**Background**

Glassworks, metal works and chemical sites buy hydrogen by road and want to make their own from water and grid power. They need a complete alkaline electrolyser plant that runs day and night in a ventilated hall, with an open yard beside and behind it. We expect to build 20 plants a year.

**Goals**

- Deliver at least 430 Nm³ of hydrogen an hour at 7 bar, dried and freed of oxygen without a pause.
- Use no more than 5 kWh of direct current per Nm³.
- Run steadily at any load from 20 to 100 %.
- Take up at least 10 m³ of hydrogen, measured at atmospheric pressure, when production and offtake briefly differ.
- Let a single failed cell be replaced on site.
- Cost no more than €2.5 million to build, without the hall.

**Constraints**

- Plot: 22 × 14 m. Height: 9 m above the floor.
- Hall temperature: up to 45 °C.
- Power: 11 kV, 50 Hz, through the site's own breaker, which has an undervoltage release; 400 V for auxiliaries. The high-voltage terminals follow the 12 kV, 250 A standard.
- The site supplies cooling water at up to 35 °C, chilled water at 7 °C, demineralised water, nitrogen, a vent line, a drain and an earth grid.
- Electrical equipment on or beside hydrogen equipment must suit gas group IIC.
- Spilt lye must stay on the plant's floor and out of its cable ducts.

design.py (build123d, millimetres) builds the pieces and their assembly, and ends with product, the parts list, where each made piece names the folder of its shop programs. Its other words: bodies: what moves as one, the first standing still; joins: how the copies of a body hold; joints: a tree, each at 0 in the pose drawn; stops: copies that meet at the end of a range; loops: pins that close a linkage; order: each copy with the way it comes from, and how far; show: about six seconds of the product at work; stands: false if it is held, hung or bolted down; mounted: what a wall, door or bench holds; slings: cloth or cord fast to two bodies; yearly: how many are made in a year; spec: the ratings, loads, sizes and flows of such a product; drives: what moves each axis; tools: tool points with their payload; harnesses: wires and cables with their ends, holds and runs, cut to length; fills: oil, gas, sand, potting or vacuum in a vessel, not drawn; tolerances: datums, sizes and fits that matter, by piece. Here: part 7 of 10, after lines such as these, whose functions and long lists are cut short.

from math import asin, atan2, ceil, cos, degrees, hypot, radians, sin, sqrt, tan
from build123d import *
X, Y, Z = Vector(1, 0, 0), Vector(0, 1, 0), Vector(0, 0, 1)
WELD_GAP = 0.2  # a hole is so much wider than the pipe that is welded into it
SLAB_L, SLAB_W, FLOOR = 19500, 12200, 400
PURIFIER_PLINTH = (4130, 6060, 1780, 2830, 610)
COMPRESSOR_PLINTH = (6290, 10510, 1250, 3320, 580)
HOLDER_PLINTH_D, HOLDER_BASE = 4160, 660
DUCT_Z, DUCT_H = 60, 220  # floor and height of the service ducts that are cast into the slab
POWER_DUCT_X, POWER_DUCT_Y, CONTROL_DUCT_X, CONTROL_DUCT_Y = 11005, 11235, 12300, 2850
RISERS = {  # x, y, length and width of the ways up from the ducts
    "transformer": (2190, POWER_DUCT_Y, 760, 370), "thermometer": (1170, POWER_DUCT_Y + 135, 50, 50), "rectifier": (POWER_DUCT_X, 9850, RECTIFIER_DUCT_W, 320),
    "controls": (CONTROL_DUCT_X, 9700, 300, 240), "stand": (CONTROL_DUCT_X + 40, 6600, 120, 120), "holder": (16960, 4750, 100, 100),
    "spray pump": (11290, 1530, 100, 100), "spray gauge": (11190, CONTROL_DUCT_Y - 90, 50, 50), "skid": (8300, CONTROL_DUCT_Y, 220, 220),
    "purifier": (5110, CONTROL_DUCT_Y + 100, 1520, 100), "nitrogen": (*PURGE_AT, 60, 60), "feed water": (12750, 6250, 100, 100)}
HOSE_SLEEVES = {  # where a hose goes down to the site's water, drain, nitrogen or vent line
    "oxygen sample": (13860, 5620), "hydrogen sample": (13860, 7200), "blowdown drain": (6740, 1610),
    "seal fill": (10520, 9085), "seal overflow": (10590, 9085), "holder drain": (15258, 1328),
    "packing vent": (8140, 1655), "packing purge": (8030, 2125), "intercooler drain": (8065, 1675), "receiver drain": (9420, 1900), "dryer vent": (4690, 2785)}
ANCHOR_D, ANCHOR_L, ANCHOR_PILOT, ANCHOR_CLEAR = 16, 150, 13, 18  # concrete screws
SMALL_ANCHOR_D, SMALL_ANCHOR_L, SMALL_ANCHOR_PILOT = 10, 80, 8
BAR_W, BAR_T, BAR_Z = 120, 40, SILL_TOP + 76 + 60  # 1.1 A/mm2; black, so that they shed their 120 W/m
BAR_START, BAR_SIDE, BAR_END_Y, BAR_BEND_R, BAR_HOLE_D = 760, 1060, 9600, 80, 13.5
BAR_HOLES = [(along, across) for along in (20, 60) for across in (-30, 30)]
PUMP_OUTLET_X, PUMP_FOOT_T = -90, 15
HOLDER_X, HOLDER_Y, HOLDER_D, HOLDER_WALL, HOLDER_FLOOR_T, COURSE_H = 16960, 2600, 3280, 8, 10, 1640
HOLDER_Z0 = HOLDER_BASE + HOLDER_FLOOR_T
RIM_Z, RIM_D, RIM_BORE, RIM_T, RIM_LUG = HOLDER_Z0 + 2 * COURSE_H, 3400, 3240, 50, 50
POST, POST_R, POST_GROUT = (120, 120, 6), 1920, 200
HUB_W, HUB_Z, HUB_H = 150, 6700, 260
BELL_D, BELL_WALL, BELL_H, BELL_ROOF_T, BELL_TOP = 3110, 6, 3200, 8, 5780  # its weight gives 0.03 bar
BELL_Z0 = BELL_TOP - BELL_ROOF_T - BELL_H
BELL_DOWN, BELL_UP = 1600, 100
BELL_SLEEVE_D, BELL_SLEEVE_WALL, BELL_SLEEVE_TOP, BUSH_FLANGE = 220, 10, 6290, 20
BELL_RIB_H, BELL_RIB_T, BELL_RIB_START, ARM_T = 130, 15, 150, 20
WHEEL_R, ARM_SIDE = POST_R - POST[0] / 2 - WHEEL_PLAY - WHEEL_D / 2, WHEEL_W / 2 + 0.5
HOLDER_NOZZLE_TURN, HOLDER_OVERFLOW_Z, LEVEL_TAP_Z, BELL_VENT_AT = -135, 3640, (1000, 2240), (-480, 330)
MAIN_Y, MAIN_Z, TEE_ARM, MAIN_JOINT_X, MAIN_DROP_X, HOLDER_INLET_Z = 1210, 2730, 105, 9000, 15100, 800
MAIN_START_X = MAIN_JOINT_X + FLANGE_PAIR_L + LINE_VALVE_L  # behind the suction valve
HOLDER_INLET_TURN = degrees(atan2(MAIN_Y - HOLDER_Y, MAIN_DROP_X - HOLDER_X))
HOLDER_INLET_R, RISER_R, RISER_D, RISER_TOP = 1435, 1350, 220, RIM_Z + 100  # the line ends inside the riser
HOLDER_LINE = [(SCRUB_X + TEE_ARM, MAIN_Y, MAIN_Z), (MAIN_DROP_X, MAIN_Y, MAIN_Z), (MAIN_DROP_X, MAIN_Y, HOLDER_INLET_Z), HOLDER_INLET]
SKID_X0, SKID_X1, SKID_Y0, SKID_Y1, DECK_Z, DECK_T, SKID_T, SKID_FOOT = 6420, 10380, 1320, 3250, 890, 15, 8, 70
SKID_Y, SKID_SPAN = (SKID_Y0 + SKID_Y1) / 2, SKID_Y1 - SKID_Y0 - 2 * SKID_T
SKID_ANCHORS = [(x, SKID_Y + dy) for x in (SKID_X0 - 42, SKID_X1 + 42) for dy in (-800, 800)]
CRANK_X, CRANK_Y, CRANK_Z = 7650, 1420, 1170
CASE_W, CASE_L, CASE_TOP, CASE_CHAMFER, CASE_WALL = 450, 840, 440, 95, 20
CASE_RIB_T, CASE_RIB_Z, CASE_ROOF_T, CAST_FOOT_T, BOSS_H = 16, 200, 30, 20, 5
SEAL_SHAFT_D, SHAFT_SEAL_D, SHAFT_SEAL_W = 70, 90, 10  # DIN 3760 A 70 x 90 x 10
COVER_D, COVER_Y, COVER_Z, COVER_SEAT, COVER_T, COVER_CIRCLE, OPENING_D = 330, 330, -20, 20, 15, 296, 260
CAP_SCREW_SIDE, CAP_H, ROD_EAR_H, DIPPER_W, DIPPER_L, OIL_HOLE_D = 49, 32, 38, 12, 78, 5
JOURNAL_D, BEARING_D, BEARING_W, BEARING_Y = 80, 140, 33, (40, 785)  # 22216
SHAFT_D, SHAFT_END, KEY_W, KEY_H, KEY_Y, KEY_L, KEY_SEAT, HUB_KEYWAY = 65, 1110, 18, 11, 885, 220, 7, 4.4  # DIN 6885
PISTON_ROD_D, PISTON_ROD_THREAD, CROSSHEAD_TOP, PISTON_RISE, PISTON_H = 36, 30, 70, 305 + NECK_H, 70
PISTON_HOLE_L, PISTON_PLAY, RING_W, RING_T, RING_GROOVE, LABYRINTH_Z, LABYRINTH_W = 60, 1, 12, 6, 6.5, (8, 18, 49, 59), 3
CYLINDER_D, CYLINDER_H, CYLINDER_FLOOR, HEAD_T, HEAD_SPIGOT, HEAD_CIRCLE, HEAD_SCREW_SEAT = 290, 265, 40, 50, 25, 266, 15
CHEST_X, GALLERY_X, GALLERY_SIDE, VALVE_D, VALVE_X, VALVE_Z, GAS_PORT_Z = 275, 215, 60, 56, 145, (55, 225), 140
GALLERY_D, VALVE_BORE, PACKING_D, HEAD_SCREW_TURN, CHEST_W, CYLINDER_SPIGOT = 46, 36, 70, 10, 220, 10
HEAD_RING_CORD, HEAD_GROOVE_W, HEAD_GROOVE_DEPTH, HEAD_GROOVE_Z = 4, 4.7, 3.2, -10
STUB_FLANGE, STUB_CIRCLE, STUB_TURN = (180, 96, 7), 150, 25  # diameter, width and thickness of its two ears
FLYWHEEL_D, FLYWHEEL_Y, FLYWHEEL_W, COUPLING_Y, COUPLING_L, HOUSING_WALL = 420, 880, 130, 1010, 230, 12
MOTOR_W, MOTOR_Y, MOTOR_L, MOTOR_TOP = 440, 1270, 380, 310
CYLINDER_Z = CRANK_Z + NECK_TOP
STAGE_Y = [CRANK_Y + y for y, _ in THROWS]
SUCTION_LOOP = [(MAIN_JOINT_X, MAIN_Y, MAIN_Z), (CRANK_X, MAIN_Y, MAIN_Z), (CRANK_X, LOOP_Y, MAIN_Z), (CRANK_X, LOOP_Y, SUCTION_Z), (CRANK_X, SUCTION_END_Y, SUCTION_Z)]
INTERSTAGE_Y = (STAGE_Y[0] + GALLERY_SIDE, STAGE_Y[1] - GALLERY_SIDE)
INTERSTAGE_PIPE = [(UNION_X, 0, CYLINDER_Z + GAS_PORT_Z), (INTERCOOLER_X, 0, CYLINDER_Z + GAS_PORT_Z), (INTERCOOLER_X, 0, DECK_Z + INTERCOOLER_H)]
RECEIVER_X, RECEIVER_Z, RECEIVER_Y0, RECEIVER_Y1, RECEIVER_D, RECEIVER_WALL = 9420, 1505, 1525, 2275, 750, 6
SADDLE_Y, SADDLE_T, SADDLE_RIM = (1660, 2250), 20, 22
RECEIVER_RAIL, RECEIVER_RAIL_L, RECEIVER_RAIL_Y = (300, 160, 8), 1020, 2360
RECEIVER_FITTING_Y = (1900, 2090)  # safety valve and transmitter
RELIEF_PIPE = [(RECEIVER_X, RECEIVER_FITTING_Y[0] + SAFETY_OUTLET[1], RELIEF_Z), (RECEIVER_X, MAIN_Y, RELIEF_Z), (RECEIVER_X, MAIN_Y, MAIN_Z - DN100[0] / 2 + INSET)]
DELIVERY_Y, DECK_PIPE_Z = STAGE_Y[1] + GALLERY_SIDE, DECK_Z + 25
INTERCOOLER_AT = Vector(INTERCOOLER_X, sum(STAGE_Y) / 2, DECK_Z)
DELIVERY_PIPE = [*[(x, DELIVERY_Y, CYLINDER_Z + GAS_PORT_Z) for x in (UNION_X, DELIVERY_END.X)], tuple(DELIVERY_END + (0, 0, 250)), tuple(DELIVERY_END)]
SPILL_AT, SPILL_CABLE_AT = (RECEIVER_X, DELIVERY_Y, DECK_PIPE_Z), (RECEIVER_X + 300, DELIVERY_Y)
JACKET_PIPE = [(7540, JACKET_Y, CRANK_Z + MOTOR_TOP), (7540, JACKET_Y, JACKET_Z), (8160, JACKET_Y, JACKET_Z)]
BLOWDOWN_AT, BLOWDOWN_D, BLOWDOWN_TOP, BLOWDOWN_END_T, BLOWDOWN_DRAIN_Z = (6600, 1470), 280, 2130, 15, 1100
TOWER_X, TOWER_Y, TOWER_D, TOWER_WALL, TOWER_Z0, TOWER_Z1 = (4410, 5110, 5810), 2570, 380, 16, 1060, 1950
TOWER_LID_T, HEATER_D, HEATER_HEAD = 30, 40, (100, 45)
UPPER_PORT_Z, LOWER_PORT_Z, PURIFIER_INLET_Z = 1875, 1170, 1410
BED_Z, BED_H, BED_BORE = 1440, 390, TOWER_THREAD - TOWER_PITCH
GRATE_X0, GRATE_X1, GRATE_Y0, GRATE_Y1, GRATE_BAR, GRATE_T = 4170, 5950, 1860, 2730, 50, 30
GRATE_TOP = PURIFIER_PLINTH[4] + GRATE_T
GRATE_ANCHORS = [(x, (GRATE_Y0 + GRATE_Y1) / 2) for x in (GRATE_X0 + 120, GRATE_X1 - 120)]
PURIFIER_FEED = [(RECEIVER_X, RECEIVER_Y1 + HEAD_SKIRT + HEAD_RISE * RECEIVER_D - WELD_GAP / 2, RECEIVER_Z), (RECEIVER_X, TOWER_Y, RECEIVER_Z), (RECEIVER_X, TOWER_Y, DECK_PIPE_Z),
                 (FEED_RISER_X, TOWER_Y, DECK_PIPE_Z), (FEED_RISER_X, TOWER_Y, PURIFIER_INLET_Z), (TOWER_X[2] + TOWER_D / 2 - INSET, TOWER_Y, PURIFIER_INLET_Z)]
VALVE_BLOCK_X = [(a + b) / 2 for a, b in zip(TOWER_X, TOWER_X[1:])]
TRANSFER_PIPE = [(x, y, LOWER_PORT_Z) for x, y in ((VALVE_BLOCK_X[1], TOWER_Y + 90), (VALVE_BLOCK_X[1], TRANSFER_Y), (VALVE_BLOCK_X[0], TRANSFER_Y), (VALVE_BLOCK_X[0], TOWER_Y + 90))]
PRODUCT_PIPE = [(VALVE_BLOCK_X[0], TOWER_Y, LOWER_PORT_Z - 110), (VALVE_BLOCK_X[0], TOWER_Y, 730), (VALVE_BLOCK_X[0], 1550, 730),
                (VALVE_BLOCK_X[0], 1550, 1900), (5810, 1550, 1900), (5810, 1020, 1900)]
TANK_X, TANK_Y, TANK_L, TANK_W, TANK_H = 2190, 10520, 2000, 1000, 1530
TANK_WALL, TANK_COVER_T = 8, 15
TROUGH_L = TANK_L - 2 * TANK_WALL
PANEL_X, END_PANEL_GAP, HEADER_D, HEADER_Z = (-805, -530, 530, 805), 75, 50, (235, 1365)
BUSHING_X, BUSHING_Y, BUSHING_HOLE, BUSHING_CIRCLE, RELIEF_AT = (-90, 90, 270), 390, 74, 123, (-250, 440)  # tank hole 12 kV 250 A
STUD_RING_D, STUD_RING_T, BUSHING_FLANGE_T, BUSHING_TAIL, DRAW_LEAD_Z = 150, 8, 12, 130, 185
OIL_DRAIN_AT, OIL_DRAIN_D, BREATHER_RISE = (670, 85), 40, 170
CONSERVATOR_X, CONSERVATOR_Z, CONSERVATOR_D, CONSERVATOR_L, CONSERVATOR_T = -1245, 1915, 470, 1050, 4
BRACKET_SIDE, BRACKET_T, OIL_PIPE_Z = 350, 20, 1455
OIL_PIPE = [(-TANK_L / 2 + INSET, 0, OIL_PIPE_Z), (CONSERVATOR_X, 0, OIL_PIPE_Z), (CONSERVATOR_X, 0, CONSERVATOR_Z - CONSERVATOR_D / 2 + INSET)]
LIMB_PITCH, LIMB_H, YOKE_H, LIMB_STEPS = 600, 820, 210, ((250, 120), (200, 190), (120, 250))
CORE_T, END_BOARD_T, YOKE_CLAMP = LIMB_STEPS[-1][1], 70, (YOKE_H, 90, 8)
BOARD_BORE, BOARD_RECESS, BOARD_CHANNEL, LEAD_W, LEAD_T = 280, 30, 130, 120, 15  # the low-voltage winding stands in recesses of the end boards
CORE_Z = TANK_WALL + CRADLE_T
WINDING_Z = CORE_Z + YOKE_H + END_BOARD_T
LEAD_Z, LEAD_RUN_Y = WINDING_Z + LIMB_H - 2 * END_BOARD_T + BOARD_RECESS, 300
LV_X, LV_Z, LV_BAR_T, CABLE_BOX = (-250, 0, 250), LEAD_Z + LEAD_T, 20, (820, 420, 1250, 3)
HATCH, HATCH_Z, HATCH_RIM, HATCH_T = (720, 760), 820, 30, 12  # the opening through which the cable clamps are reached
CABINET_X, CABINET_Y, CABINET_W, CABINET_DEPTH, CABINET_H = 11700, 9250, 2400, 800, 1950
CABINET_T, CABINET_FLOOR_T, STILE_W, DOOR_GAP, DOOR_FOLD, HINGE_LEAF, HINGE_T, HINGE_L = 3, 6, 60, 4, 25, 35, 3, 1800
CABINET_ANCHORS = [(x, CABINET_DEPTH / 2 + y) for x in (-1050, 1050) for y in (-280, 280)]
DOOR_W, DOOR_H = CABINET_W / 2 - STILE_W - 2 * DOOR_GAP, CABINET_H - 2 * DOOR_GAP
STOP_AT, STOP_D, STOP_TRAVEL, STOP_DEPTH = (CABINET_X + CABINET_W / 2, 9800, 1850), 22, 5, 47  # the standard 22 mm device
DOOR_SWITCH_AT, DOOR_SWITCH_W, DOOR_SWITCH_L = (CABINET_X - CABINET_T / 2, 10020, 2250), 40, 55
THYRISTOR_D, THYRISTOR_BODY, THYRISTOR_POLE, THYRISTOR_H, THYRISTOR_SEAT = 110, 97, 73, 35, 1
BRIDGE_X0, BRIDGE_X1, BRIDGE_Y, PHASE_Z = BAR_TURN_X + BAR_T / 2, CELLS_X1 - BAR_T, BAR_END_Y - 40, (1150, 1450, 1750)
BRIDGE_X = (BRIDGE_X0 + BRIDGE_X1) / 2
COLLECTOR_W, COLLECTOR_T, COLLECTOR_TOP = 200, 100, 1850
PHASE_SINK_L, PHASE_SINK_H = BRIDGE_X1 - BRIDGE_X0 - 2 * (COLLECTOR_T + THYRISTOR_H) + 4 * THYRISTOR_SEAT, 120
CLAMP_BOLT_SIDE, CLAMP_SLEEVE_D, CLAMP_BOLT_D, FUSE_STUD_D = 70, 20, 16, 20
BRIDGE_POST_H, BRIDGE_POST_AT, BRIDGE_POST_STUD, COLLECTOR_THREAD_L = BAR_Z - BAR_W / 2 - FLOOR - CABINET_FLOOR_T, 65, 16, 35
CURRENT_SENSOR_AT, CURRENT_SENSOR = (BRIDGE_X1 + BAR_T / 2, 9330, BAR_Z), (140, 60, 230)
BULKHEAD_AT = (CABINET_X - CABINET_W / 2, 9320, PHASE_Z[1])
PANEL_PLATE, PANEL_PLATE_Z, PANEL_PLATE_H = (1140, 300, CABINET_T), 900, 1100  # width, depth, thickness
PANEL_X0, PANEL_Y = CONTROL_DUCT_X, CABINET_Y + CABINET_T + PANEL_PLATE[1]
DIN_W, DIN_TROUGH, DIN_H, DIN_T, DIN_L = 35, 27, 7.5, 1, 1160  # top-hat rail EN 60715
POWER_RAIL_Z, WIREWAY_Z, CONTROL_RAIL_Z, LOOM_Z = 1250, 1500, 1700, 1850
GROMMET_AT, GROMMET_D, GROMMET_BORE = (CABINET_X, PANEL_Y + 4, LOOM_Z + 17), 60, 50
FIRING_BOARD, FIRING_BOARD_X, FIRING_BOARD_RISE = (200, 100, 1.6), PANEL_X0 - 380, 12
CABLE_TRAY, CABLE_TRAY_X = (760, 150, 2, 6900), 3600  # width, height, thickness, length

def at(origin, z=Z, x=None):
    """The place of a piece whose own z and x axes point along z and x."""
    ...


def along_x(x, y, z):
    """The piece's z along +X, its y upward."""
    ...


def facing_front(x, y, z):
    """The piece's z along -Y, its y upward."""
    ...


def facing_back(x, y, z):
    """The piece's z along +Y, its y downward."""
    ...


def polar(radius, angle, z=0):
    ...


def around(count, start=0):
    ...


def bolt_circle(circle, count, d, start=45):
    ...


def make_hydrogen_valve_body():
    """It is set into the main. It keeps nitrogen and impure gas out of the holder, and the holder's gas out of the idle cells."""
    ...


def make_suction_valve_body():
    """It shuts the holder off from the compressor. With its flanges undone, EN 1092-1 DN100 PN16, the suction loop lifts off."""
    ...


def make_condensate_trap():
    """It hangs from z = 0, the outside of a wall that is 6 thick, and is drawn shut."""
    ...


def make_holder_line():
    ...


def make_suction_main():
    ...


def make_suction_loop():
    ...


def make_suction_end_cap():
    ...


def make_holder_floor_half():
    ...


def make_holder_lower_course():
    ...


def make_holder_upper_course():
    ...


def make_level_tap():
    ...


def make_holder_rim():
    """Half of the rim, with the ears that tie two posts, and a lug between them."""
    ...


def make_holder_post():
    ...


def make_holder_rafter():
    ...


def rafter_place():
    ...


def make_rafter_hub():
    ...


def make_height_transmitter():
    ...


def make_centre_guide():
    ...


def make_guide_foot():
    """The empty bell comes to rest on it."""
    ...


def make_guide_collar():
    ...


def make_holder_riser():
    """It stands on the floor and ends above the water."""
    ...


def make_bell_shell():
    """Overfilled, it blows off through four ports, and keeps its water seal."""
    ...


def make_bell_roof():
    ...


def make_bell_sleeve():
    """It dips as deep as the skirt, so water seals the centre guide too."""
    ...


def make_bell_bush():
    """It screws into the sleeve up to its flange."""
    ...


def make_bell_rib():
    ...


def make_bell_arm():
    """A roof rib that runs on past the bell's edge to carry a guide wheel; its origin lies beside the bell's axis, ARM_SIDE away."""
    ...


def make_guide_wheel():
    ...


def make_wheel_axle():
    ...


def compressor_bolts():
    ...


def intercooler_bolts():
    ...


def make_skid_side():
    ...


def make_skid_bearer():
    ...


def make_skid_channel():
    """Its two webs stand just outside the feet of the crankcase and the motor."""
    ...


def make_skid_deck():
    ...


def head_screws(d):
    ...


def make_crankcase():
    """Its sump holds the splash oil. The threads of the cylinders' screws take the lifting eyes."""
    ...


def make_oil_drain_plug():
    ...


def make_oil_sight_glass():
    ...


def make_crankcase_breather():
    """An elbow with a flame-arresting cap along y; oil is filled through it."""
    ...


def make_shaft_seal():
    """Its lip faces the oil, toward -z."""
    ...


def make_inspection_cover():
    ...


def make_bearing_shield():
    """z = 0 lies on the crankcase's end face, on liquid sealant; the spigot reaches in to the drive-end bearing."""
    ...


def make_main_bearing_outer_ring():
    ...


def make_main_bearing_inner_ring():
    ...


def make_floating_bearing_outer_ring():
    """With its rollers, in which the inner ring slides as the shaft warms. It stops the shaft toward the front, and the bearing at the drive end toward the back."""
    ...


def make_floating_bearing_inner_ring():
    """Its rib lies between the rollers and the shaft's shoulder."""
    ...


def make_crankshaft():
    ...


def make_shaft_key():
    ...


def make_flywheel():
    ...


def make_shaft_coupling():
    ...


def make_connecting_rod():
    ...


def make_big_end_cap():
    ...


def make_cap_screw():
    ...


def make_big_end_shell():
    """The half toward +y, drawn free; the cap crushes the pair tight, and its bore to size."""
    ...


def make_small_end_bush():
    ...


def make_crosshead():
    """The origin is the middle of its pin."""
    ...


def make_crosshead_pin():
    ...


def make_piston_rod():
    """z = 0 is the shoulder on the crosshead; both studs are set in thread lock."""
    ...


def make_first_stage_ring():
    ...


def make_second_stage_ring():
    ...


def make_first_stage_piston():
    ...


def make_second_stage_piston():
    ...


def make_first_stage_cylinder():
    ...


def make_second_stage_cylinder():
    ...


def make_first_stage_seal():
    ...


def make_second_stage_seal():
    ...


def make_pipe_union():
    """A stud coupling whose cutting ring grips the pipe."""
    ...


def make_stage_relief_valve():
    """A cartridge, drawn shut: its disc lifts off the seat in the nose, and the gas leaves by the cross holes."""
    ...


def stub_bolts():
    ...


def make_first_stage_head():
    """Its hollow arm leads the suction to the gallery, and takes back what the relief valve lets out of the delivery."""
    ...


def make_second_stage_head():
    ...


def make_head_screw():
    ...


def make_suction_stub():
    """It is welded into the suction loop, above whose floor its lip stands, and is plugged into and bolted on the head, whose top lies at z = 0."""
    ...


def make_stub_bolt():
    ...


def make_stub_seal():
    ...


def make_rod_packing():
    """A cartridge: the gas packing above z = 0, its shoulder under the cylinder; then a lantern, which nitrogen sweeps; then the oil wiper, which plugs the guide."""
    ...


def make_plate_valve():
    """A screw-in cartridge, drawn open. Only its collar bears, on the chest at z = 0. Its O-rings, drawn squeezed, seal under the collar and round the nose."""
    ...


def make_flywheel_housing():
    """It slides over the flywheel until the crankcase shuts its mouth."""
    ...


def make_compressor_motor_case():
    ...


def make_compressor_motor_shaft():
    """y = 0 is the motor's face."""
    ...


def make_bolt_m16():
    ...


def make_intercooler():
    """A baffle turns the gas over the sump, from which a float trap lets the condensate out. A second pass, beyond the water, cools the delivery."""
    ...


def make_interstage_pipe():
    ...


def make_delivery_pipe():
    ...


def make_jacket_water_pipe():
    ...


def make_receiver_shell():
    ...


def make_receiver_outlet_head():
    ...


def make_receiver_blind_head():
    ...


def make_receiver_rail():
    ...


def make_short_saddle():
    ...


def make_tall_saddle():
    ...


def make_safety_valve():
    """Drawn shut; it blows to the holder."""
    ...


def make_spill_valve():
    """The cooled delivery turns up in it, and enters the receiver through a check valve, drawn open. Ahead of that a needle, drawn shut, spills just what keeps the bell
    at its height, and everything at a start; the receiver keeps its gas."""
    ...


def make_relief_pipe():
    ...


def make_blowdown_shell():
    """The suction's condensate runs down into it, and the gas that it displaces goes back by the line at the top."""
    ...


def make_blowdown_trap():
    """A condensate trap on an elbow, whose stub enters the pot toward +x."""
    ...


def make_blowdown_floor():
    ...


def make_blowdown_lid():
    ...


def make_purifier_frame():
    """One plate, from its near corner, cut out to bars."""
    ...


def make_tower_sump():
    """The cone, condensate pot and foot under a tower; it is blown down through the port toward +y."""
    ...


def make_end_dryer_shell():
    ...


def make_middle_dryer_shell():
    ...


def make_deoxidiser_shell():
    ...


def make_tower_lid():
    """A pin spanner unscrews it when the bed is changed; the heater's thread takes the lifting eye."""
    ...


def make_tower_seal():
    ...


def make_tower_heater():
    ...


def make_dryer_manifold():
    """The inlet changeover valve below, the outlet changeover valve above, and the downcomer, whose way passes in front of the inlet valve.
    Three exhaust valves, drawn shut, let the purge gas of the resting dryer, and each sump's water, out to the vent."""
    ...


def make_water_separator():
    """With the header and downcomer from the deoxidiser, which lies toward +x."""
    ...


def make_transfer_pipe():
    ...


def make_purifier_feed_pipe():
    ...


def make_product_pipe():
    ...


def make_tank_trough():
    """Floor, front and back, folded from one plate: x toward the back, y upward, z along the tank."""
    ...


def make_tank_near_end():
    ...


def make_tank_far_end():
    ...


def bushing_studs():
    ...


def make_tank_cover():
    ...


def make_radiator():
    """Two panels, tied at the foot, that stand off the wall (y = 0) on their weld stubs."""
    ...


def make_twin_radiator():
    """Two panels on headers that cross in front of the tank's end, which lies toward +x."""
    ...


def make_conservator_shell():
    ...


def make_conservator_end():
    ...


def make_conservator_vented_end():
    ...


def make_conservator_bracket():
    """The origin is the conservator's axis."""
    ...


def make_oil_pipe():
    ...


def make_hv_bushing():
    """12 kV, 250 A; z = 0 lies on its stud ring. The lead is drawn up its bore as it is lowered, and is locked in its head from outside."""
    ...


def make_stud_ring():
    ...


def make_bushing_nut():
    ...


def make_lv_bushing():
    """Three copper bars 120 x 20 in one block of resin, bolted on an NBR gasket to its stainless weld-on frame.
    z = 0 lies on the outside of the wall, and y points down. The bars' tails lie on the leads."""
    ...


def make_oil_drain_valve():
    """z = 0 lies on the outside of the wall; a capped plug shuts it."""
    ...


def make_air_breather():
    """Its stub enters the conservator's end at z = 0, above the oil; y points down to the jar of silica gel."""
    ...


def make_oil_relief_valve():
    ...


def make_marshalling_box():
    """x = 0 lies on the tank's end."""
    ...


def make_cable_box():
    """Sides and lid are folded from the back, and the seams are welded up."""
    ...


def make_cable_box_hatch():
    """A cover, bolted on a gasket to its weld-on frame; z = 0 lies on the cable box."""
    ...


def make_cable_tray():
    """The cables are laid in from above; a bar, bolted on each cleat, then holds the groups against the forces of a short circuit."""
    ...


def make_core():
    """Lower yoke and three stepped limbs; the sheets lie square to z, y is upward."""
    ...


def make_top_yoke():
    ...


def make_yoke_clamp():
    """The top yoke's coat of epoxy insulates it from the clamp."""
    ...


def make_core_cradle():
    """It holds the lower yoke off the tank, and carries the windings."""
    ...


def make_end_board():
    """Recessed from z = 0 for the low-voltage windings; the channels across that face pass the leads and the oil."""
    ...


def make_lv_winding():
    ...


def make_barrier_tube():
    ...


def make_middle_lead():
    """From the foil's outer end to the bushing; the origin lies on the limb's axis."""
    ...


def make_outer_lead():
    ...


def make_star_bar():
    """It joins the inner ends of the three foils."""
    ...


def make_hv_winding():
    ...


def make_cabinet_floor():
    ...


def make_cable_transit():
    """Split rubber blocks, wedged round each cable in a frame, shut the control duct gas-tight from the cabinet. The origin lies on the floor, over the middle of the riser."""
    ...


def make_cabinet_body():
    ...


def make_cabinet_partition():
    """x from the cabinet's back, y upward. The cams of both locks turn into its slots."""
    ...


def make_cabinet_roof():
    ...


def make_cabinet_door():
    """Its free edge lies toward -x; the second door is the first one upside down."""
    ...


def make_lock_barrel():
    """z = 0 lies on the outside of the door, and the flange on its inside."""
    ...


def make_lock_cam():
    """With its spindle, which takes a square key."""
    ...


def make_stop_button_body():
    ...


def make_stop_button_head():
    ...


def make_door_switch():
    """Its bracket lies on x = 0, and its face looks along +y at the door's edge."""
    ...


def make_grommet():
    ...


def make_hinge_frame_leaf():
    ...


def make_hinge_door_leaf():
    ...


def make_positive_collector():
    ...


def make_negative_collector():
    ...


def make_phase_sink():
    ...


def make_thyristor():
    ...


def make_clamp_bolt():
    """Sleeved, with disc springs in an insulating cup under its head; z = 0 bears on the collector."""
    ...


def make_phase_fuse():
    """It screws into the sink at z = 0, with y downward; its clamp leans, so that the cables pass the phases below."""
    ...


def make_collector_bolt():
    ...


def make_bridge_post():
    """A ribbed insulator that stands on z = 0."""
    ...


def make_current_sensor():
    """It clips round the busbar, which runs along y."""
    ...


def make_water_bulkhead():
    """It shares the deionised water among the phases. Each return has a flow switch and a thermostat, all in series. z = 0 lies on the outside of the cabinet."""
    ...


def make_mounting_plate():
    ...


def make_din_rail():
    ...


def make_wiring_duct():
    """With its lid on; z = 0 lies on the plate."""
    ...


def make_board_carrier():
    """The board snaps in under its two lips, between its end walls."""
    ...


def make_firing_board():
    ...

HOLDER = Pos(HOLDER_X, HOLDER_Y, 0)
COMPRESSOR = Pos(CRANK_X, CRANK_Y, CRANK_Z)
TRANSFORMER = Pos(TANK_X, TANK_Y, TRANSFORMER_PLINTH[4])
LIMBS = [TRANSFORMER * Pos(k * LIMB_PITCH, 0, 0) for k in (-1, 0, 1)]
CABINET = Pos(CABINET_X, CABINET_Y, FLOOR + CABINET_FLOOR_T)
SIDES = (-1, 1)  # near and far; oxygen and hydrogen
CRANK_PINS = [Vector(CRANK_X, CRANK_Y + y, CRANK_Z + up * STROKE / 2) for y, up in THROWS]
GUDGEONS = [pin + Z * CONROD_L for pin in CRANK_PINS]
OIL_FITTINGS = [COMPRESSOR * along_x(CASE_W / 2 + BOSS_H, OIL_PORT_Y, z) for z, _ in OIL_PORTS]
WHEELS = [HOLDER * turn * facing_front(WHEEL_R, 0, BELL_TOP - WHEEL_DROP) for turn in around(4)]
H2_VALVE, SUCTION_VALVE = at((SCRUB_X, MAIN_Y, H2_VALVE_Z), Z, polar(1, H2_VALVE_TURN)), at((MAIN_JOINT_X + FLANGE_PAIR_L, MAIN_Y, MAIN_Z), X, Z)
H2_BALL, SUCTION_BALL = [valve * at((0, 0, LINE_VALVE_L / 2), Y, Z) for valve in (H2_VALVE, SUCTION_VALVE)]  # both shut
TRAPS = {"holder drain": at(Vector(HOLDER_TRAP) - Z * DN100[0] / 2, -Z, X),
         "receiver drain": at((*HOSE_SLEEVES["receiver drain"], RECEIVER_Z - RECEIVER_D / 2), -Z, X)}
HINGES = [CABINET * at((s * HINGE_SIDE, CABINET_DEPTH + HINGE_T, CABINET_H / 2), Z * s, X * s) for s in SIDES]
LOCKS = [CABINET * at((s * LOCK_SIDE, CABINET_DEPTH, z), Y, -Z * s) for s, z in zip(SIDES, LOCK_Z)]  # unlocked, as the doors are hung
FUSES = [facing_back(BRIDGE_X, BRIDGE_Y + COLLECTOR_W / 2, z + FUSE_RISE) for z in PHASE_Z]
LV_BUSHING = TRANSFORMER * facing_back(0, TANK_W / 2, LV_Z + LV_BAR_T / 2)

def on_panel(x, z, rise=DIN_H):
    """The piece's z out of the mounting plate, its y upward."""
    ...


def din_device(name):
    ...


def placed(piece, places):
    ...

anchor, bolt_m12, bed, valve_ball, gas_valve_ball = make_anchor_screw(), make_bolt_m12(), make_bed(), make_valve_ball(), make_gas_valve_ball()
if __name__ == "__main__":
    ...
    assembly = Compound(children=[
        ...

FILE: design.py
        H2_VALVE * make_hydrogen_valve_body(),  # Hydrogen valve body-1
        H2_BALL * gas_valve_ball,  # Hydrogen valve ball-1
        *placed(make_condensate_trap(), list(TRAPS.values())),  # Condensate trap
        Pos(HOLDER_LINE[0]) * make_holder_line(),  # Holder line-1
        along_x(MAIN_START_X, MAIN_Y, MAIN_Z) * make_suction_main(),  # Suction main-1
        SUCTION_VALVE * make_suction_valve_body(),  # Suction valve body-1
        SUCTION_BALL * gas_valve_ball,  # Suction valve ball-1
        Pos(SUCTION_LOOP[0]) * make_suction_loop(),  # Suction loop-1
        facing_front(*SUCTION_LOOP[-1]) * make_suction_end_cap(),  # Suction end cap-1

        *placed(make_holder_floor_half(), [HOLDER * turn * Pos(0, 0, HOLDER_BASE) for turn in around(2)]),  # Holder floor half
        HOLDER * Pos(0, 0, HOLDER_Z0) * make_holder_lower_course(),  # Holder lower course-1
        HOLDER * Pos(0, 0, HOLDER_Z0 + COURSE_H) * make_holder_upper_course(),  # Holder upper course-1
        *placed(make_level_tap(), [HOLDER * Rot(0, 0, HOLDER_NOZZLE_TURN) * along_x(HOLDER_D / 2, 0, z) for z in LEVEL_TAP_Z]),  # Level tap
        *placed(make_holder_rim(), [HOLDER * turn * Pos(0, 0, RIM_Z) for turn in around(2, -45)]),  # Holder rim
        *placed(make_holder_post(), [HOLDER * turn * Pos(POST_R, 0, HOLDER_BASE - POST_GROUT) for turn in around(4)]),  # Holder post
        *placed(make_holder_rafter(), [HOLDER * turn * rafter_place() for turn in around(4)]),  # Holder rafter
        HOLDER * Pos(0, 0, HUB_Z) * make_rafter_hub(),  # Rafter hub-1
        HOLDER * Pos(0, 0, HUB_Z + HUB_H) * Rot(0, 0, -45) * make_height_transmitter(),  # Height transmitter-1
        HOLDER * Pos(0, 0, HOLDER_Z0) * make_centre_guide(),  # Centre guide-1
        HOLDER * Pos(0, 0, HOLDER_Z0) * make_guide_foot(),  # Guide foot-1
        HOLDER * Pos(0, 0, BELL_SLEEVE_TOP + BUSH_FLANGE + BELL_UP) * make_guide_collar(),  # Guide collar-1
        HOLDER * Rot(0, 0, HOLDER_INLET_TURN) * Pos(RISER_R, 0, HOLDER_Z0) * make_holder_riser(),  # Holder riser-1
        HOLDER * Pos(0, 0, BELL_Z0) * make_bell_shell(),  # Bell shell-1
        HOLDER * Pos(0, 0, BELL_TOP - BELL_ROOF_T) * make_bell_roof(),  # Bell roof-1
        HOLDER * Pos(0, 0, BELL_Z0) * make_bell_sleeve(),  # Bell sleeve-1
        *placed(make_bell_bush(), [HOLDER * Pos(0, 0, BELL_Z0), HOLDER * at((0, 0, BELL_SLEEVE_TOP), -Z, X)]),  # Bell bush
        *placed(make_bell_rib(), [HOLDER * turn * facing_front(BELL_RIB_START, BELL_RIB_T / 2, BELL_TOP) for turn in around(4, 45)]),  # Bell rib
        *placed(make_bell_arm(), [HOLDER * turn * facing_front(0, ARM_SIDE + ARM_T, BELL_TOP) for turn in around(4)]),  # Bell arm
        *placed(make_guide_wheel(), WHEELS),  # Guide wheel
        *placed(make_wheel_axle(), [wheel * Pos(0, 0, -ARM_SIDE) for wheel in WHEELS]),  # Wheel axle

        *placed(make_skid_side(), [at((SKID_X1, SKID_Y0, COMPRESSOR_PLINTH[4]), -X, -Y), along_x(SKID_X0, SKID_Y1, COMPRESSOR_PLINTH[4])]),  # Skid side

        *placed(make_skid_bearer(), [at((SKID_X0, SKID_Y0 + SKID_T, COMPRESSOR_PLINTH[4]), Y, -X), facing_front(SKID_X1, SKID_Y1 - SKID_T, COMPRESSOR_PLINTH[4])]),  # Skid bearer
        facing_front(CRANK_X, SKID_Y1 - SKID_T, COMPRESSOR_PLINTH[4]) * make_skid_channel(),  # Skid channel-1
        Pos((SKID_X0 + SKID_X1) / 2, SKID_Y, DECK_Z - DECK_T) * make_skid_deck(),  # Skid deck-1
        *placed(anchor, [Pos(*p, COMPRESSOR_PLINTH[4] + SKID_T) for p in SKID_ANCHORS]),  # Skid anchor
        COMPRESSOR * make_crankcase(),  # Crankcase-1
        OIL_FITTINGS[0] * make_oil_drain_plug(),  # Oil drain plug-1
        OIL_FITTINGS[1] * make_oil_sight_glass(),  # Oil sight glass-1
        OIL_FITTINGS[2] * make_crankcase_breather(),  # Crankcase breather-1
        COMPRESSOR * at((-CASE_W / 2 - COVER_SEAT, COVER_Y, COVER_Z), -X, Y) * make_inspection_cover(),  # Inspection cover-1
        *placed(bolt_m12, [COMPRESSOR * at((-CASE_W / 2 - COVER_SEAT - COVER_T, COVER_Y + u, COVER_Z + v), -X, Y) for u, v, _ in bolt_circle(COVER_CIRCLE, 4, 12)]),  # Cover bolt
        COMPRESSOR * facing_back(0, CASE_L, 0) * make_bearing_shield(),  # Bearing shield-1
        COMPRESSOR * facing_back(0, CASE_L + COVER_T - SHAFT_SEAL_W, 0) * make_shaft_seal(),  # Shaft seal-1
        *placed(bolt_m12, [COMPRESSOR * facing_back(u, CASE_L + COVER_T, v) for u, v, _ in bolt_circle(COVER_CIRCLE, 4, 12)]),  # Shield bolt
        COMPRESSOR * facing_back(0, BEARING_Y[0], 0) * make_floating_bearing_outer_ring(),  # Floating bearing outer ring-1
        COMPRESSOR * facing_back(0, BEARING_Y[0], 0) * make_floating_bearing_inner_ring(),  # Floating bearing inner ring-1
        COMPRESSOR * facing_back(0, BEARING_Y[1], 0) * make_main_bearing_outer_ring(),  # Main bearing outer ring-1
        COMPRESSOR * facing_back(0, BEARING_Y[1], 0) * make_main_bearing_inner_ring(),  # Main bearing inner ring-1
        COMPRESSOR * make_crankshaft(),  # Crankshaft-1
        COMPRESSOR * Pos(0, KEY_Y + KEY_L / 2, SHAFT_D / 2 - KEY_SEAT) * make_shaft_key(),  # Shaft key-1
        COMPRESSOR * facing_back(0, FLYWHEEL_Y, 0) * make_flywheel(),  # Flywheel-1
        COMPRESSOR * facing_back(0, COUPLING_Y, 0) * make_shaft_coupling(),  # Shaft coupling-1
        *placed(make_connecting_rod(), [facing_front(*pin) for pin in CRANK_PINS]),  # Connecting rod
        *placed(make_big_end_cap(), [facing_front(*pin) for pin in CRANK_PINS]),  # Big end cap
        *placed(make_big_end_shell(), [facing_front(*pin) * turn for pin in CRANK_PINS for turn in around(2)]),  # Big end shell
        *placed(make_small_end_bush(), [facing_front(*pin) for pin in GUDGEONS]),  # Small end bush
        *placed(make_cap_screw(), [at(pin + Vector(s * CAP_SCREW_SIDE, 0, -CAP_H), -Z, X) for pin in CRANK_PINS for s in SIDES]),  # Cap screw
        *placed(make_crosshead(), [Pos(pin) for pin in GUDGEONS]),  # Crosshead
        *placed(make_crosshead_pin(), [facing_front(*pin) for pin in GUDGEONS]),  # Crosshead pin
        *placed(make_piston_rod(), [Pos(pin + Z * CROSSHEAD_TOP) for pin in GUDGEONS]),  # Piston rod
        Pos(GUDGEONS[0] + Z * PISTON_RISE) * make_first_stage_piston(),  # First stage piston-1
        Pos(GUDGEONS[1] + Z * PISTON_RISE) * make_second_stage_piston(),  # Second stage piston-1
        Pos(GUDGEONS[0] + Z * (PISTON_RISE + (PISTON_H - RING_W) / 2)) * make_first_stage_ring(),  # First stage ring-1
        Pos(GUDGEONS[1] + Z * (PISTON_RISE + (PISTON_H - RING_W) / 2)) * make_second_stage_ring(),  # Second stage ring-1
        Pos(CRANK_X, STAGE_Y[0], CYLINDER_Z) * make_first_stage_cylinder(),  # First stage cylinder-1
        Pos(CRANK_X, STAGE_Y[1], CYLINDER_Z) * make_second_stage_cylinder(),  # Second stage cylinder-1
        Pos(CRANK_X, STAGE_Y[0], CYLINDER_Z + CYLINDER_H) * make_first_stage_head(),  # First stage head-1
        Pos(CRANK_X, STAGE_Y[1], CYLINDER_Z + CYLINDER_H) * make_second_stage_head(),  # Second stage head-1
        Pos(CRANK_X, STAGE_Y[0], CYLINDER_Z + CYLINDER_H + HEAD_GROOVE_Z) * make_first_stage_seal(),  # First stage seal-1
        Pos(CRANK_X, STAGE_Y[1], CYLINDER_Z + CYLINDER_H + HEAD_GROOVE_Z) * make_second_stage_seal(),  # Second stage seal-1
        *placed(make_pipe_union(), [along_x(CRANK_X + CHEST_X, y, CYLINDER_Z + GAS_PORT_Z) for y in (*INTERSTAGE_Y, DELIVERY_Y)]),  # Pipe union
        Pos(CRANK_X + GALLERY_X, STAGE_Y[0] + GALLERY_SIDE, CYLINDER_Z + CYLINDER_H + HEAD_T) * make_stage_relief_valve(),  # Stage relief valve-1
        *placed(make_head_screw(), [Pos(CRANK_X + dx, y + dy, CYLINDER_Z + CYLINDER_H + HEAD_SCREW_SEAT)
                                    for y in STAGE_Y for dx, dy, _ in head_screws(12)]),  # Head screw
        *placed(make_rod_packing(), [Pos(CRANK_X, y, CYLINDER_Z - CYLINDER_SPIGOT) for y in STAGE_Y]),  # Rod packing
        *placed(make_plate_valve(), [along_x(CRANK_X + CHEST_X, y + s * GALLERY_SIDE, CYLINDER_Z + z) for y in STAGE_Y for s in SIDES for z in VALVE_Z]),  # Plate valve
        Pos(CRANK_X, STAGE_Y[0], CYLINDER_Z + CYLINDER_H + HEAD_T) * Rot(0, 0, STUB_TURN) * make_suction_stub(),  # Suction stub-1
        *placed(make_stub_bolt(), [Pos(CRANK_X + x, STAGE_Y[0] + y, CYLINDER_Z + CYLINDER_H + HEAD_T + STUB_FLANGE[2]) for x, y, _ in stub_bolts()]),  # Stub bolt
        Pos(CRANK_X, STAGE_Y[0], CYLINDER_Z + CYLINDER_H + HEAD_T + HEAD_GROOVE_Z) * make_stub_seal(),  # Stub seal-1
        COMPRESSOR * make_flywheel_housing(),  # Flywheel housing-1
        COMPRESSOR * make_compressor_motor_case(),  # Compressor motor case-1
        COMPRESSOR * Pos(0, MOTOR_Y, 0) * make_compressor_motor_shaft(),  # Compressor motor shaft-1
        *placed(make_bolt_m16(), [Pos(*p, DECK_Z + CAST_FOOT_T) for p in compressor_bolts()]),  # Compressor bolt
        Pos(INTERCOOLER_AT) * make_intercooler(),  # Intercooler-1
        *placed(bolt_m12, [Pos(*p, DECK_Z + PUMP_FOOT_T) for p in intercooler_bolts()]),  # Intercooler bolt
        *placed(make_interstage_pipe(), [Pos(INTERSTAGE_PIPE[0]) * Pos(0, y, 0) for y in INTERSTAGE_Y]),  # Interstage pipe
        Pos(DELIVERY_PIPE[0]) * make_delivery_pipe(),  # Delivery pipe-1
        Pos(JACKET_PIPE[0]) * make_jacket_water_pipe(),  # Jacket water pipe-1
        along_x(RECEIVER_X - RECEIVER_RAIL_L / 2, RECEIVER_RAIL_Y, DECK_Z + RECEIVER_RAIL[1] / 2) * make_receiver_rail(),  # Receiver rail-1
        facing_front(RECEIVER_X, RECEIVER_Y1, RECEIVER_Z) * make_receiver_shell(),  # Receiver shell-1
        facing_back(RECEIVER_X, RECEIVER_Y1, RECEIVER_Z) * make_receiver_outlet_head(),  # Receiver outlet head-1
        facing_front(RECEIVER_X, RECEIVER_Y0, RECEIVER_Z) * make_receiver_blind_head(),  # Receiver blind head-1
        facing_front(RECEIVER_X, SADDLE_Y[0], RECEIVER_Z) * make_tall_saddle(),  # Tall saddle-1
        facing_front(RECEIVER_X, SADDLE_Y[1], RECEIVER_Z) * make_short_saddle(),  # Short saddle-1
        Pos(RECEIVER_X, RECEIVER_FITTING_Y[0], RECEIVER_Z + RECEIVER_D / 2) * make_safety_valve(),  # Safety valve-1
        Pos(SPILL_AT) * make_spill_valve(),  # Spill valve-1
        Pos(RELIEF_PIPE[0]) * make_relief_pipe(),  # Relief pipe-1
        Pos(*BLOWDOWN_AT, DECK_Z) * make_blowdown_floor(),  # Blowdown floor-1
        Pos(*BLOWDOWN_AT, DECK_Z + BLOWDOWN_END_T) * make_blowdown_shell(),  # Blowdown shell-1
        Pos(*BLOWDOWN_AT, BLOWDOWN_TOP) * make_blowdown_lid(),  # Blowdown lid-1
        at((*HOSE_SLEEVES["blowdown drain"], BLOWDOWN_DRAIN_Z), -Z, polar(-1, 45)) * make_blowdown_trap(),  # Blowdown trap-1

        Pos(GRATE_X0, GRATE_Y0, PURIFIER_PLINTH[4]) * make_purifier_frame(),  # Purifier frame-1
        *placed(anchor, [Pos(*p, GRATE_TOP) for p in GRATE_ANCHORS]),  # Purifier anchor
        *placed(make_tower_sump(), [Pos(x, TOWER_Y, GRATE_TOP) for x in TOWER_X]),  # Tower sump
        Pos(TOWER_X[0], TOWER_Y, TOWER_Z0) * make_end_dryer_shell(),  # End dryer shell-1
        Pos(TOWER_X[1], TOWER_Y, TOWER_Z0) * make_middle_dryer_shell(),  # Middle dryer shell-1
        Pos(TOWER_X[2], TOWER_Y, TOWER_Z0) * make_deoxidiser_shell(),  # Deoxidiser shell-1
        *placed(bed, [Pos(x, TOWER_Y, BED_Z) for x in TOWER_X[:2]]),  # Sieve bed
        Pos(TOWER_X[2], TOWER_Y, BED_Z) * bed,  # Catalyst bed-1
        *placed(make_tower_lid(), [Pos(x, TOWER_Y, TOWER_Z1) for x in TOWER_X]),  # Tower lid
        *placed(make_tower_seal(), [Pos(x, TOWER_Y, TOWER_Z1 + HEAD_GROOVE_Z) for x in TOWER_X]),  # Tower seal
        *placed(make_tower_heater(), [Pos(x, TOWER_Y, TOWER_Z1 + TOWER_LID_T) for x in TOWER_X]),  # Tower heater
        Pos(VALVE_BLOCK_X[0], TOWER_Y, LOWER_PORT_Z) * make_dryer_manifold(),  # Dryer manifold-1
        Pos(VALVE_BLOCK_X[1], TOWER_Y, LOWER_PORT_Z) * make_water_separator(),  # Water separator-1
        Pos(TRANSFER_PIPE[0]) * make_transfer_pipe(),  # Transfer pipe-1
        Pos(PURIFIER_FEED[0]) * make_purifier_feed_pipe(),  # Purifier feed pipe-1
        Pos(PRODUCT_PIPE[0]) * make_product_pipe(),  # Product pipe-1

        TRANSFORMER * along_x(-TROUGH_L / 2, 0, 0) * make_tank_trough(),  # Tank trough-1
        TRANSFORMER * along_x(-TANK_L / 2, 0, 0) * make_tank_near_end(),  # Tank near end-1
        TRANSFORMER * along_x(TANK_L / 2 - TANK_WALL, 0, 0) * make_tank_far_end(),  # Tank far end-1
        TRANSFORMER * Pos(0, 0, TANK_H - TANK_COVER_T) * make_tank_cover(),  # Tank cover-1
        *placed(make_radiator(), [TRANSFORMER * turn * Pos(s * sum(PANEL_X[2:]) / 2, TANK_W / 2, 0) for turn in around(2, 180) for s in SIDES]),  # Radiator
        *placed(make_twin_radiator(), [TRANSFORMER * turn * Pos(-TANK_L / 2 - END_PANEL_GAP, 0, 0) for turn in around(2)]),  # Twin radiator
        TRANSFORMER * facing_front(CONSERVATOR_X, CONSERVATOR_L / 2, CONSERVATOR_Z) * make_conservator_shell(),  # Conservator shell-1
        TRANSFORMER * facing_front(CONSERVATOR_X, -CONSERVATOR_L / 2, CONSERVATOR_Z) * make_conservator_end(),  # Conservator end-1
        TRANSFORMER * facing_back(CONSERVATOR_X, CONSERVATOR_L / 2, CONSERVATOR_Z) * make_conservator_vented_end(),  # Conservator vented end-1
        *placed(make_conservator_bracket(), [TRANSFORMER * facing_front(CONSERVATOR_X, s * BRACKET_SIDE, CONSERVATOR_Z) for s in SIDES]),  # Conservator bracket
        TRANSFORMER * Pos(OIL_PIPE[0]) * make_oil_pipe(),  # Oil pipe-1
        *placed(make_hv_bushing(), [TRANSFORMER * Pos(x, BUSHING_Y, TANK_H + STUD_RING_T) for x in BUSHING_X]),  # HV bushing
        *placed(make_stud_ring(), [TRANSFORMER * Pos(x, BUSHING_Y, TANK_H) for x in BUSHING_X]),  # Stud ring
        *placed(make_bushing_nut(), [TRANSFORMER * Pos(*p, TANK_H + STUD_RING_T + BUSHING_FLANGE_T) for p in bushing_studs()]),  # Bushing nut
        LV_BUSHING * make_lv_bushing(),  # LV bushing-1
        TRANSFORMER * Pos(*RELIEF_AT, TANK_H) * make_oil_relief_valve(),  # Oil relief valve-1
        TRANSFORMER * facing_back(OIL_DRAIN_AT[0], TANK_W / 2, OIL_DRAIN_AT[1]) * make_oil_drain_valve(),  # Oil drain valve-1
        TRANSFORMER * facing_back(CONSERVATOR_X, CONSERVATOR_L / 2 + CONSERVATOR_T, CONSERVATOR_Z + BREATHER_RISE) * make_air_breather(),  # Air breather-1
        TRANSFORMER * Pos(-TANK_L / 2, 0, HEADER_Z[0] + 45) * make_marshalling_box(),  # Marshalling box-1
        TRANSFORMER * at((0, TANK_W / 2 + CABLE_BOX[1], 0), Z, -X) * make_cable_box(),  # Cable box-1
        TRANSFORMER * facing_back(0, TANK_W / 2 + CABLE_BOX[1], HATCH_Z) * make_cable_box_hatch(),  # Cable box hatch-1
        along_x(CABLE_TRAY_X, POWER_DUCT_Y, DUCT_Z) * make_cable_tray(),  # Cable tray-1
        TRANSFORMER * facing_front(0, 0, CORE_Z) * make_core(),  # Core-1
        TRANSFORMER * facing_front(0, 0, CORE_Z + YOKE_H + LIMB_H) * make_top_yoke(),  # Top yoke-1
        *placed(make_yoke_clamp(), [TRANSFORMER * turn * at((TANK_WALL + (WELD_GAP - TANK_L) / 2, CORE_T / 2, CORE_Z + 1.5 * YOKE_H + LIMB_H), X, -Z) for turn in around(2)]),  # Yoke clamp
        TRANSFORMER * Pos(0, 0, TANK_WALL) * make_core_cradle(),  # Core cradle-1
        *placed(make_end_board(), [TRANSFORMER * at((0, 0, WINDING_Z), -Z, X), TRANSFORMER * Pos(0, 0, WINDING_Z + LIMB_H - 2 * END_BOARD_T)]),  # End board
        *placed(make_lv_winding(), [limb * Pos(0, 0, WINDING_Z - BOARD_RECESS) for limb in LIMBS]),  # LV winding
        *placed(make_barrier_tube(), [limb * Pos(0, 0, WINDING_Z - BOARD_RECESS) for limb in LIMBS]),  # Barrier tube
        *placed(make_hv_winding(), [limb * Pos(0, 0, WINDING_Z) for limb in LIMBS]),  # HV winding
        LIMBS[1] * Pos(0, 0, LEAD_Z) * make_middle_lead(),  # Middle lead-1
        *placed(make_outer_lead(), [LIMBS[0] * at((0, 0, LV_Z), -Z, -X), LIMBS[2] * Pos(0, 0, LEAD_Z)]),  # Outer lead
        LIMBS[1] * Pos(0, 0, LEAD_Z) * make_star_bar(),  # Star bar-1

        CABINET * Pos(0, 0, -CABINET_FLOOR_T) * make_cabinet_floor(),  # Cabinet floor-1
        Pos(*RISERS["controls"][:2], FLOOR + CABINET_FLOOR_T) * make_cable_transit(),  # Cable transit-1
        CABINET * make_cabinet_body(),  # Cabinet body-1
        CABINET * along_x(-CABINET_T / 2, 0, 0) * make_cabinet_partition(),  # Cabinet partition-1
        CABINET * Pos(0, CABINET_DEPTH / 2, CABINET_H) * make_cabinet_roof(),  # Cabinet roof-1
        *placed(anchor, [CABINET * Pos(*p) for p in CABINET_ANCHORS]),  # Cabinet anchor
        along_x(BRIDGE_X0, BRIDGE_Y, BAR_Z) * make_positive_collector(),  # Positive collector-1
        at((BRIDGE_X1, BRIDGE_Y, BAR_Z), -X, -Y) * make_negative_collector(),  # Negative collector-1
        *placed(make_phase_sink(), [along_x(BRIDGE_X, BRIDGE_Y, z) for z in PHASE_Z]),  # Phase sink
        *placed(make_thyristor(), [along_x(x - THYRISTOR_SEAT, BRIDGE_Y, z) for x in (BRIDGE_X + PHASE_SINK_L / 2, BRIDGE_X0 + COLLECTOR_T) for z in PHASE_Z]),  # Thyristor
        *placed(make_clamp_bolt(), [at((BRIDGE_X0, BRIDGE_Y + s * CLAMP_BOLT_SIDE, z), -X, Y) for z in PHASE_Z for s in SIDES]),  # Clamp bolt
        *placed(make_phase_fuse(), FUSES),  # Phase fuse
        *placed(make_bridge_post(), [Pos(x, BRIDGE_Y, FLOOR + CABINET_FLOOR_T) for x in (BRIDGE_X0 + BRIDGE_POST_AT, BRIDGE_X1 - BRIDGE_POST_AT)]),  # Bridge post
        Pos(CURRENT_SENSOR_AT) * make_current_sensor(),  # Current sensor-1
        at(BULKHEAD_AT, -X, -Y) * make_water_bulkhead(),  # Water bulkhead-1
        *placed(make_collector_bolt(), [at((x + s * BAR_T, BAR_END_Y - along, BAR_Z + across), X * s, Y)
                                        for s, x in zip(SIDES, (BRIDGE_X0, BRIDGE_X1)) for along, across in BAR_HOLES]),  # Collector bolt
        *placed(make_cabinet_door(), [CABINET * at((s * (DOOR_GAP + DOOR_W / 2), CABINET_DEPTH, (CABINET_H + s * DOOR_H) / 2), -Z * s, X * s) for s in SIDES]),  # Cabinet door
        *placed(make_hinge_frame_leaf(), HINGES),  # Hinge frame leaf
        *placed(make_hinge_door_leaf(), HINGES),  # Hinge door leaf
        *placed(make_lock_barrel(), LOCKS),  # Lock barrel
        *placed(make_lock_cam(), LOCKS),  # Lock cam
        along_x(*STOP_AT) * make_stop_button_body(),  # Stop button body-1
        along_x(*STOP_AT) * make_stop_button_head(),  # Stop button head-1
        Pos(DOOR_SWITCH_AT) * make_door_switch(),  # Door switch-1
        along_x(*GROMMET_AT) * make_grommet(),  # Grommet-1

        at((PANEL_X0, PANEL_Y, PANEL_PLATE_Z), Z, -X) * make_mounting_plate(),  # Mounting plate-1

        *placed(make_din_rail(), [on_panel(PANEL_X0, z) for z in (POWER_RAIL_Z, CONTROL_RAIL_Z)]),  # DIN rail
        on_panel(PANEL_X0, WIREWAY_Z, 0) * make_wiring_duct(),  # Wiring duct-1
        din_device("Heater controller"),  # Heater controller-1
        din_device("Main switch"),  # Main switch-1
        din_device("Distribution block"),  # Distribution block-1
        din_device("Soft starter"),  # Soft starter-1
        din_device("Lye pump starter"),  # Lye pump starter-1
        din_device("Spray pump starter"),  # Spray pump starter-1
        din_device("Terminal strip"),  # Terminal strip-1
        din_device("Controller"),  # Controller-1
        din_device("Safety relay"),  # Safety relay-1
        din_device("Power supply"),  # Power supply-1
        on_panel(FIRING_BOARD_X, CONTROL_RAIL_Z) * make_board_carrier(),  # Board carrier-1
        on_panel(FIRING_BOARD_X, CONTROL_RAIL_Z, DIN_H + FIRING_BOARD_RISE) * make_firing_board(),  # Firing board-1
    ])


# ---------------------------------------------------------------- Bill of materials

PAINT, BASE_PAINT, FLOOR_PAINT, PLINTH_PAINT = "#8fb3bf paint", "#7f9bab paint", "#dfe8e6 paint", "#5809fb paint"
STEEL, STAINLESS, LYE_STAINLESS, HOUSING = "mild steel S235", "stainless steel 304", "stainless steel 316", "PA6-GF30 V0"


def made(material, finish, names, **more):
    return {name: {"folder": name.lower().replace(" ", "_"), "material": material, "finish": finish, **more} for name in names.split(", ")}


def bought(names, unit, kg, material=STEEL, finish=PAINT, **more):
    """kg: one figure for all names, or one for each."""
    names = names.split(", ")
    masses = kg if isinstance(kg, tuple) else [kg] * len(names)
    return {name: {"bought": unit, "material": material, "finish": finish, "grams": round(1000 * mass), **more} for name, mass in zip(names, masses)}


def standard(names, size):
    return {name: {"bought": size} for name in names.split(", ")}


def thread(d, pitch, start, end, x=0, y=0):
    return {"male": True, "d": d, "pitch": pitch, "from": [x, y, start], "to": [x, y, end]}


def tapped(d, pitch, start, end, x=0, y=0):
    return {"male": False, "d": d, "pitch": pitch, "from": [x, y, start], "to": [x, y, end]}


# What is flameproof is so for hydrogen: Ex db IIC
SPRING_CARTRIDGE = "disc spring cartridge with a self-locking nut M48, 155 kN at mid-stroke, 13.6 kN/mm, stroke 20"
ACTUATED_VALVE = "weld-end ball valve DN15 with check valve and flameproof actuator 24 V 10 W, 10 N m"
PIECES = {
    **made("concrete", FLOOR_PAINT, "Floor bay, Middle floor bay, Holder bay, Transformer bay, Rectifier bay, Yard bay, Pier wall, Back wall, Trench cover, Corner cover"),
    **made("concrete", PLINTH_PAINT, "Front stack plinth, Rear stack plinth"),
    **made("concrete", BASE_PAINT, "Transformer plinth, Purifier plinth, Compressor plinth, Pump plinth, Scrubber plinth, Holder plinth"),
    **bought("Stack anchor, Seal box anchor, Skid anchor, Purifier anchor, Cabinet anchor", "concrete screw 16x150", 0.27, finish="zinc steel", threads=[thread(ANCHOR_D, -10, 0, -ANCHOR_L)]),
    **bought("Pump anchor", "concrete screw 10x80", 0.06, finish="zinc steel", threads=[thread(SMALL_ANCHOR_D, -7, 0, -SMALL_ANCHOR_L)]),

    **made(STEEL, PAINT, "Sill, Cross member, Cell rail, Rail cap, Slide pad, Lifting lug"),
    **bought("Rail liner", "slide bearing strip 60 wide, PTFE bonded on a bevelled GRP bar, cut to 9390", 97, "pultruded GRP", "#8fb3bf plastic"),
    **made("cast steel", PAINT, "Sliding end plate"),
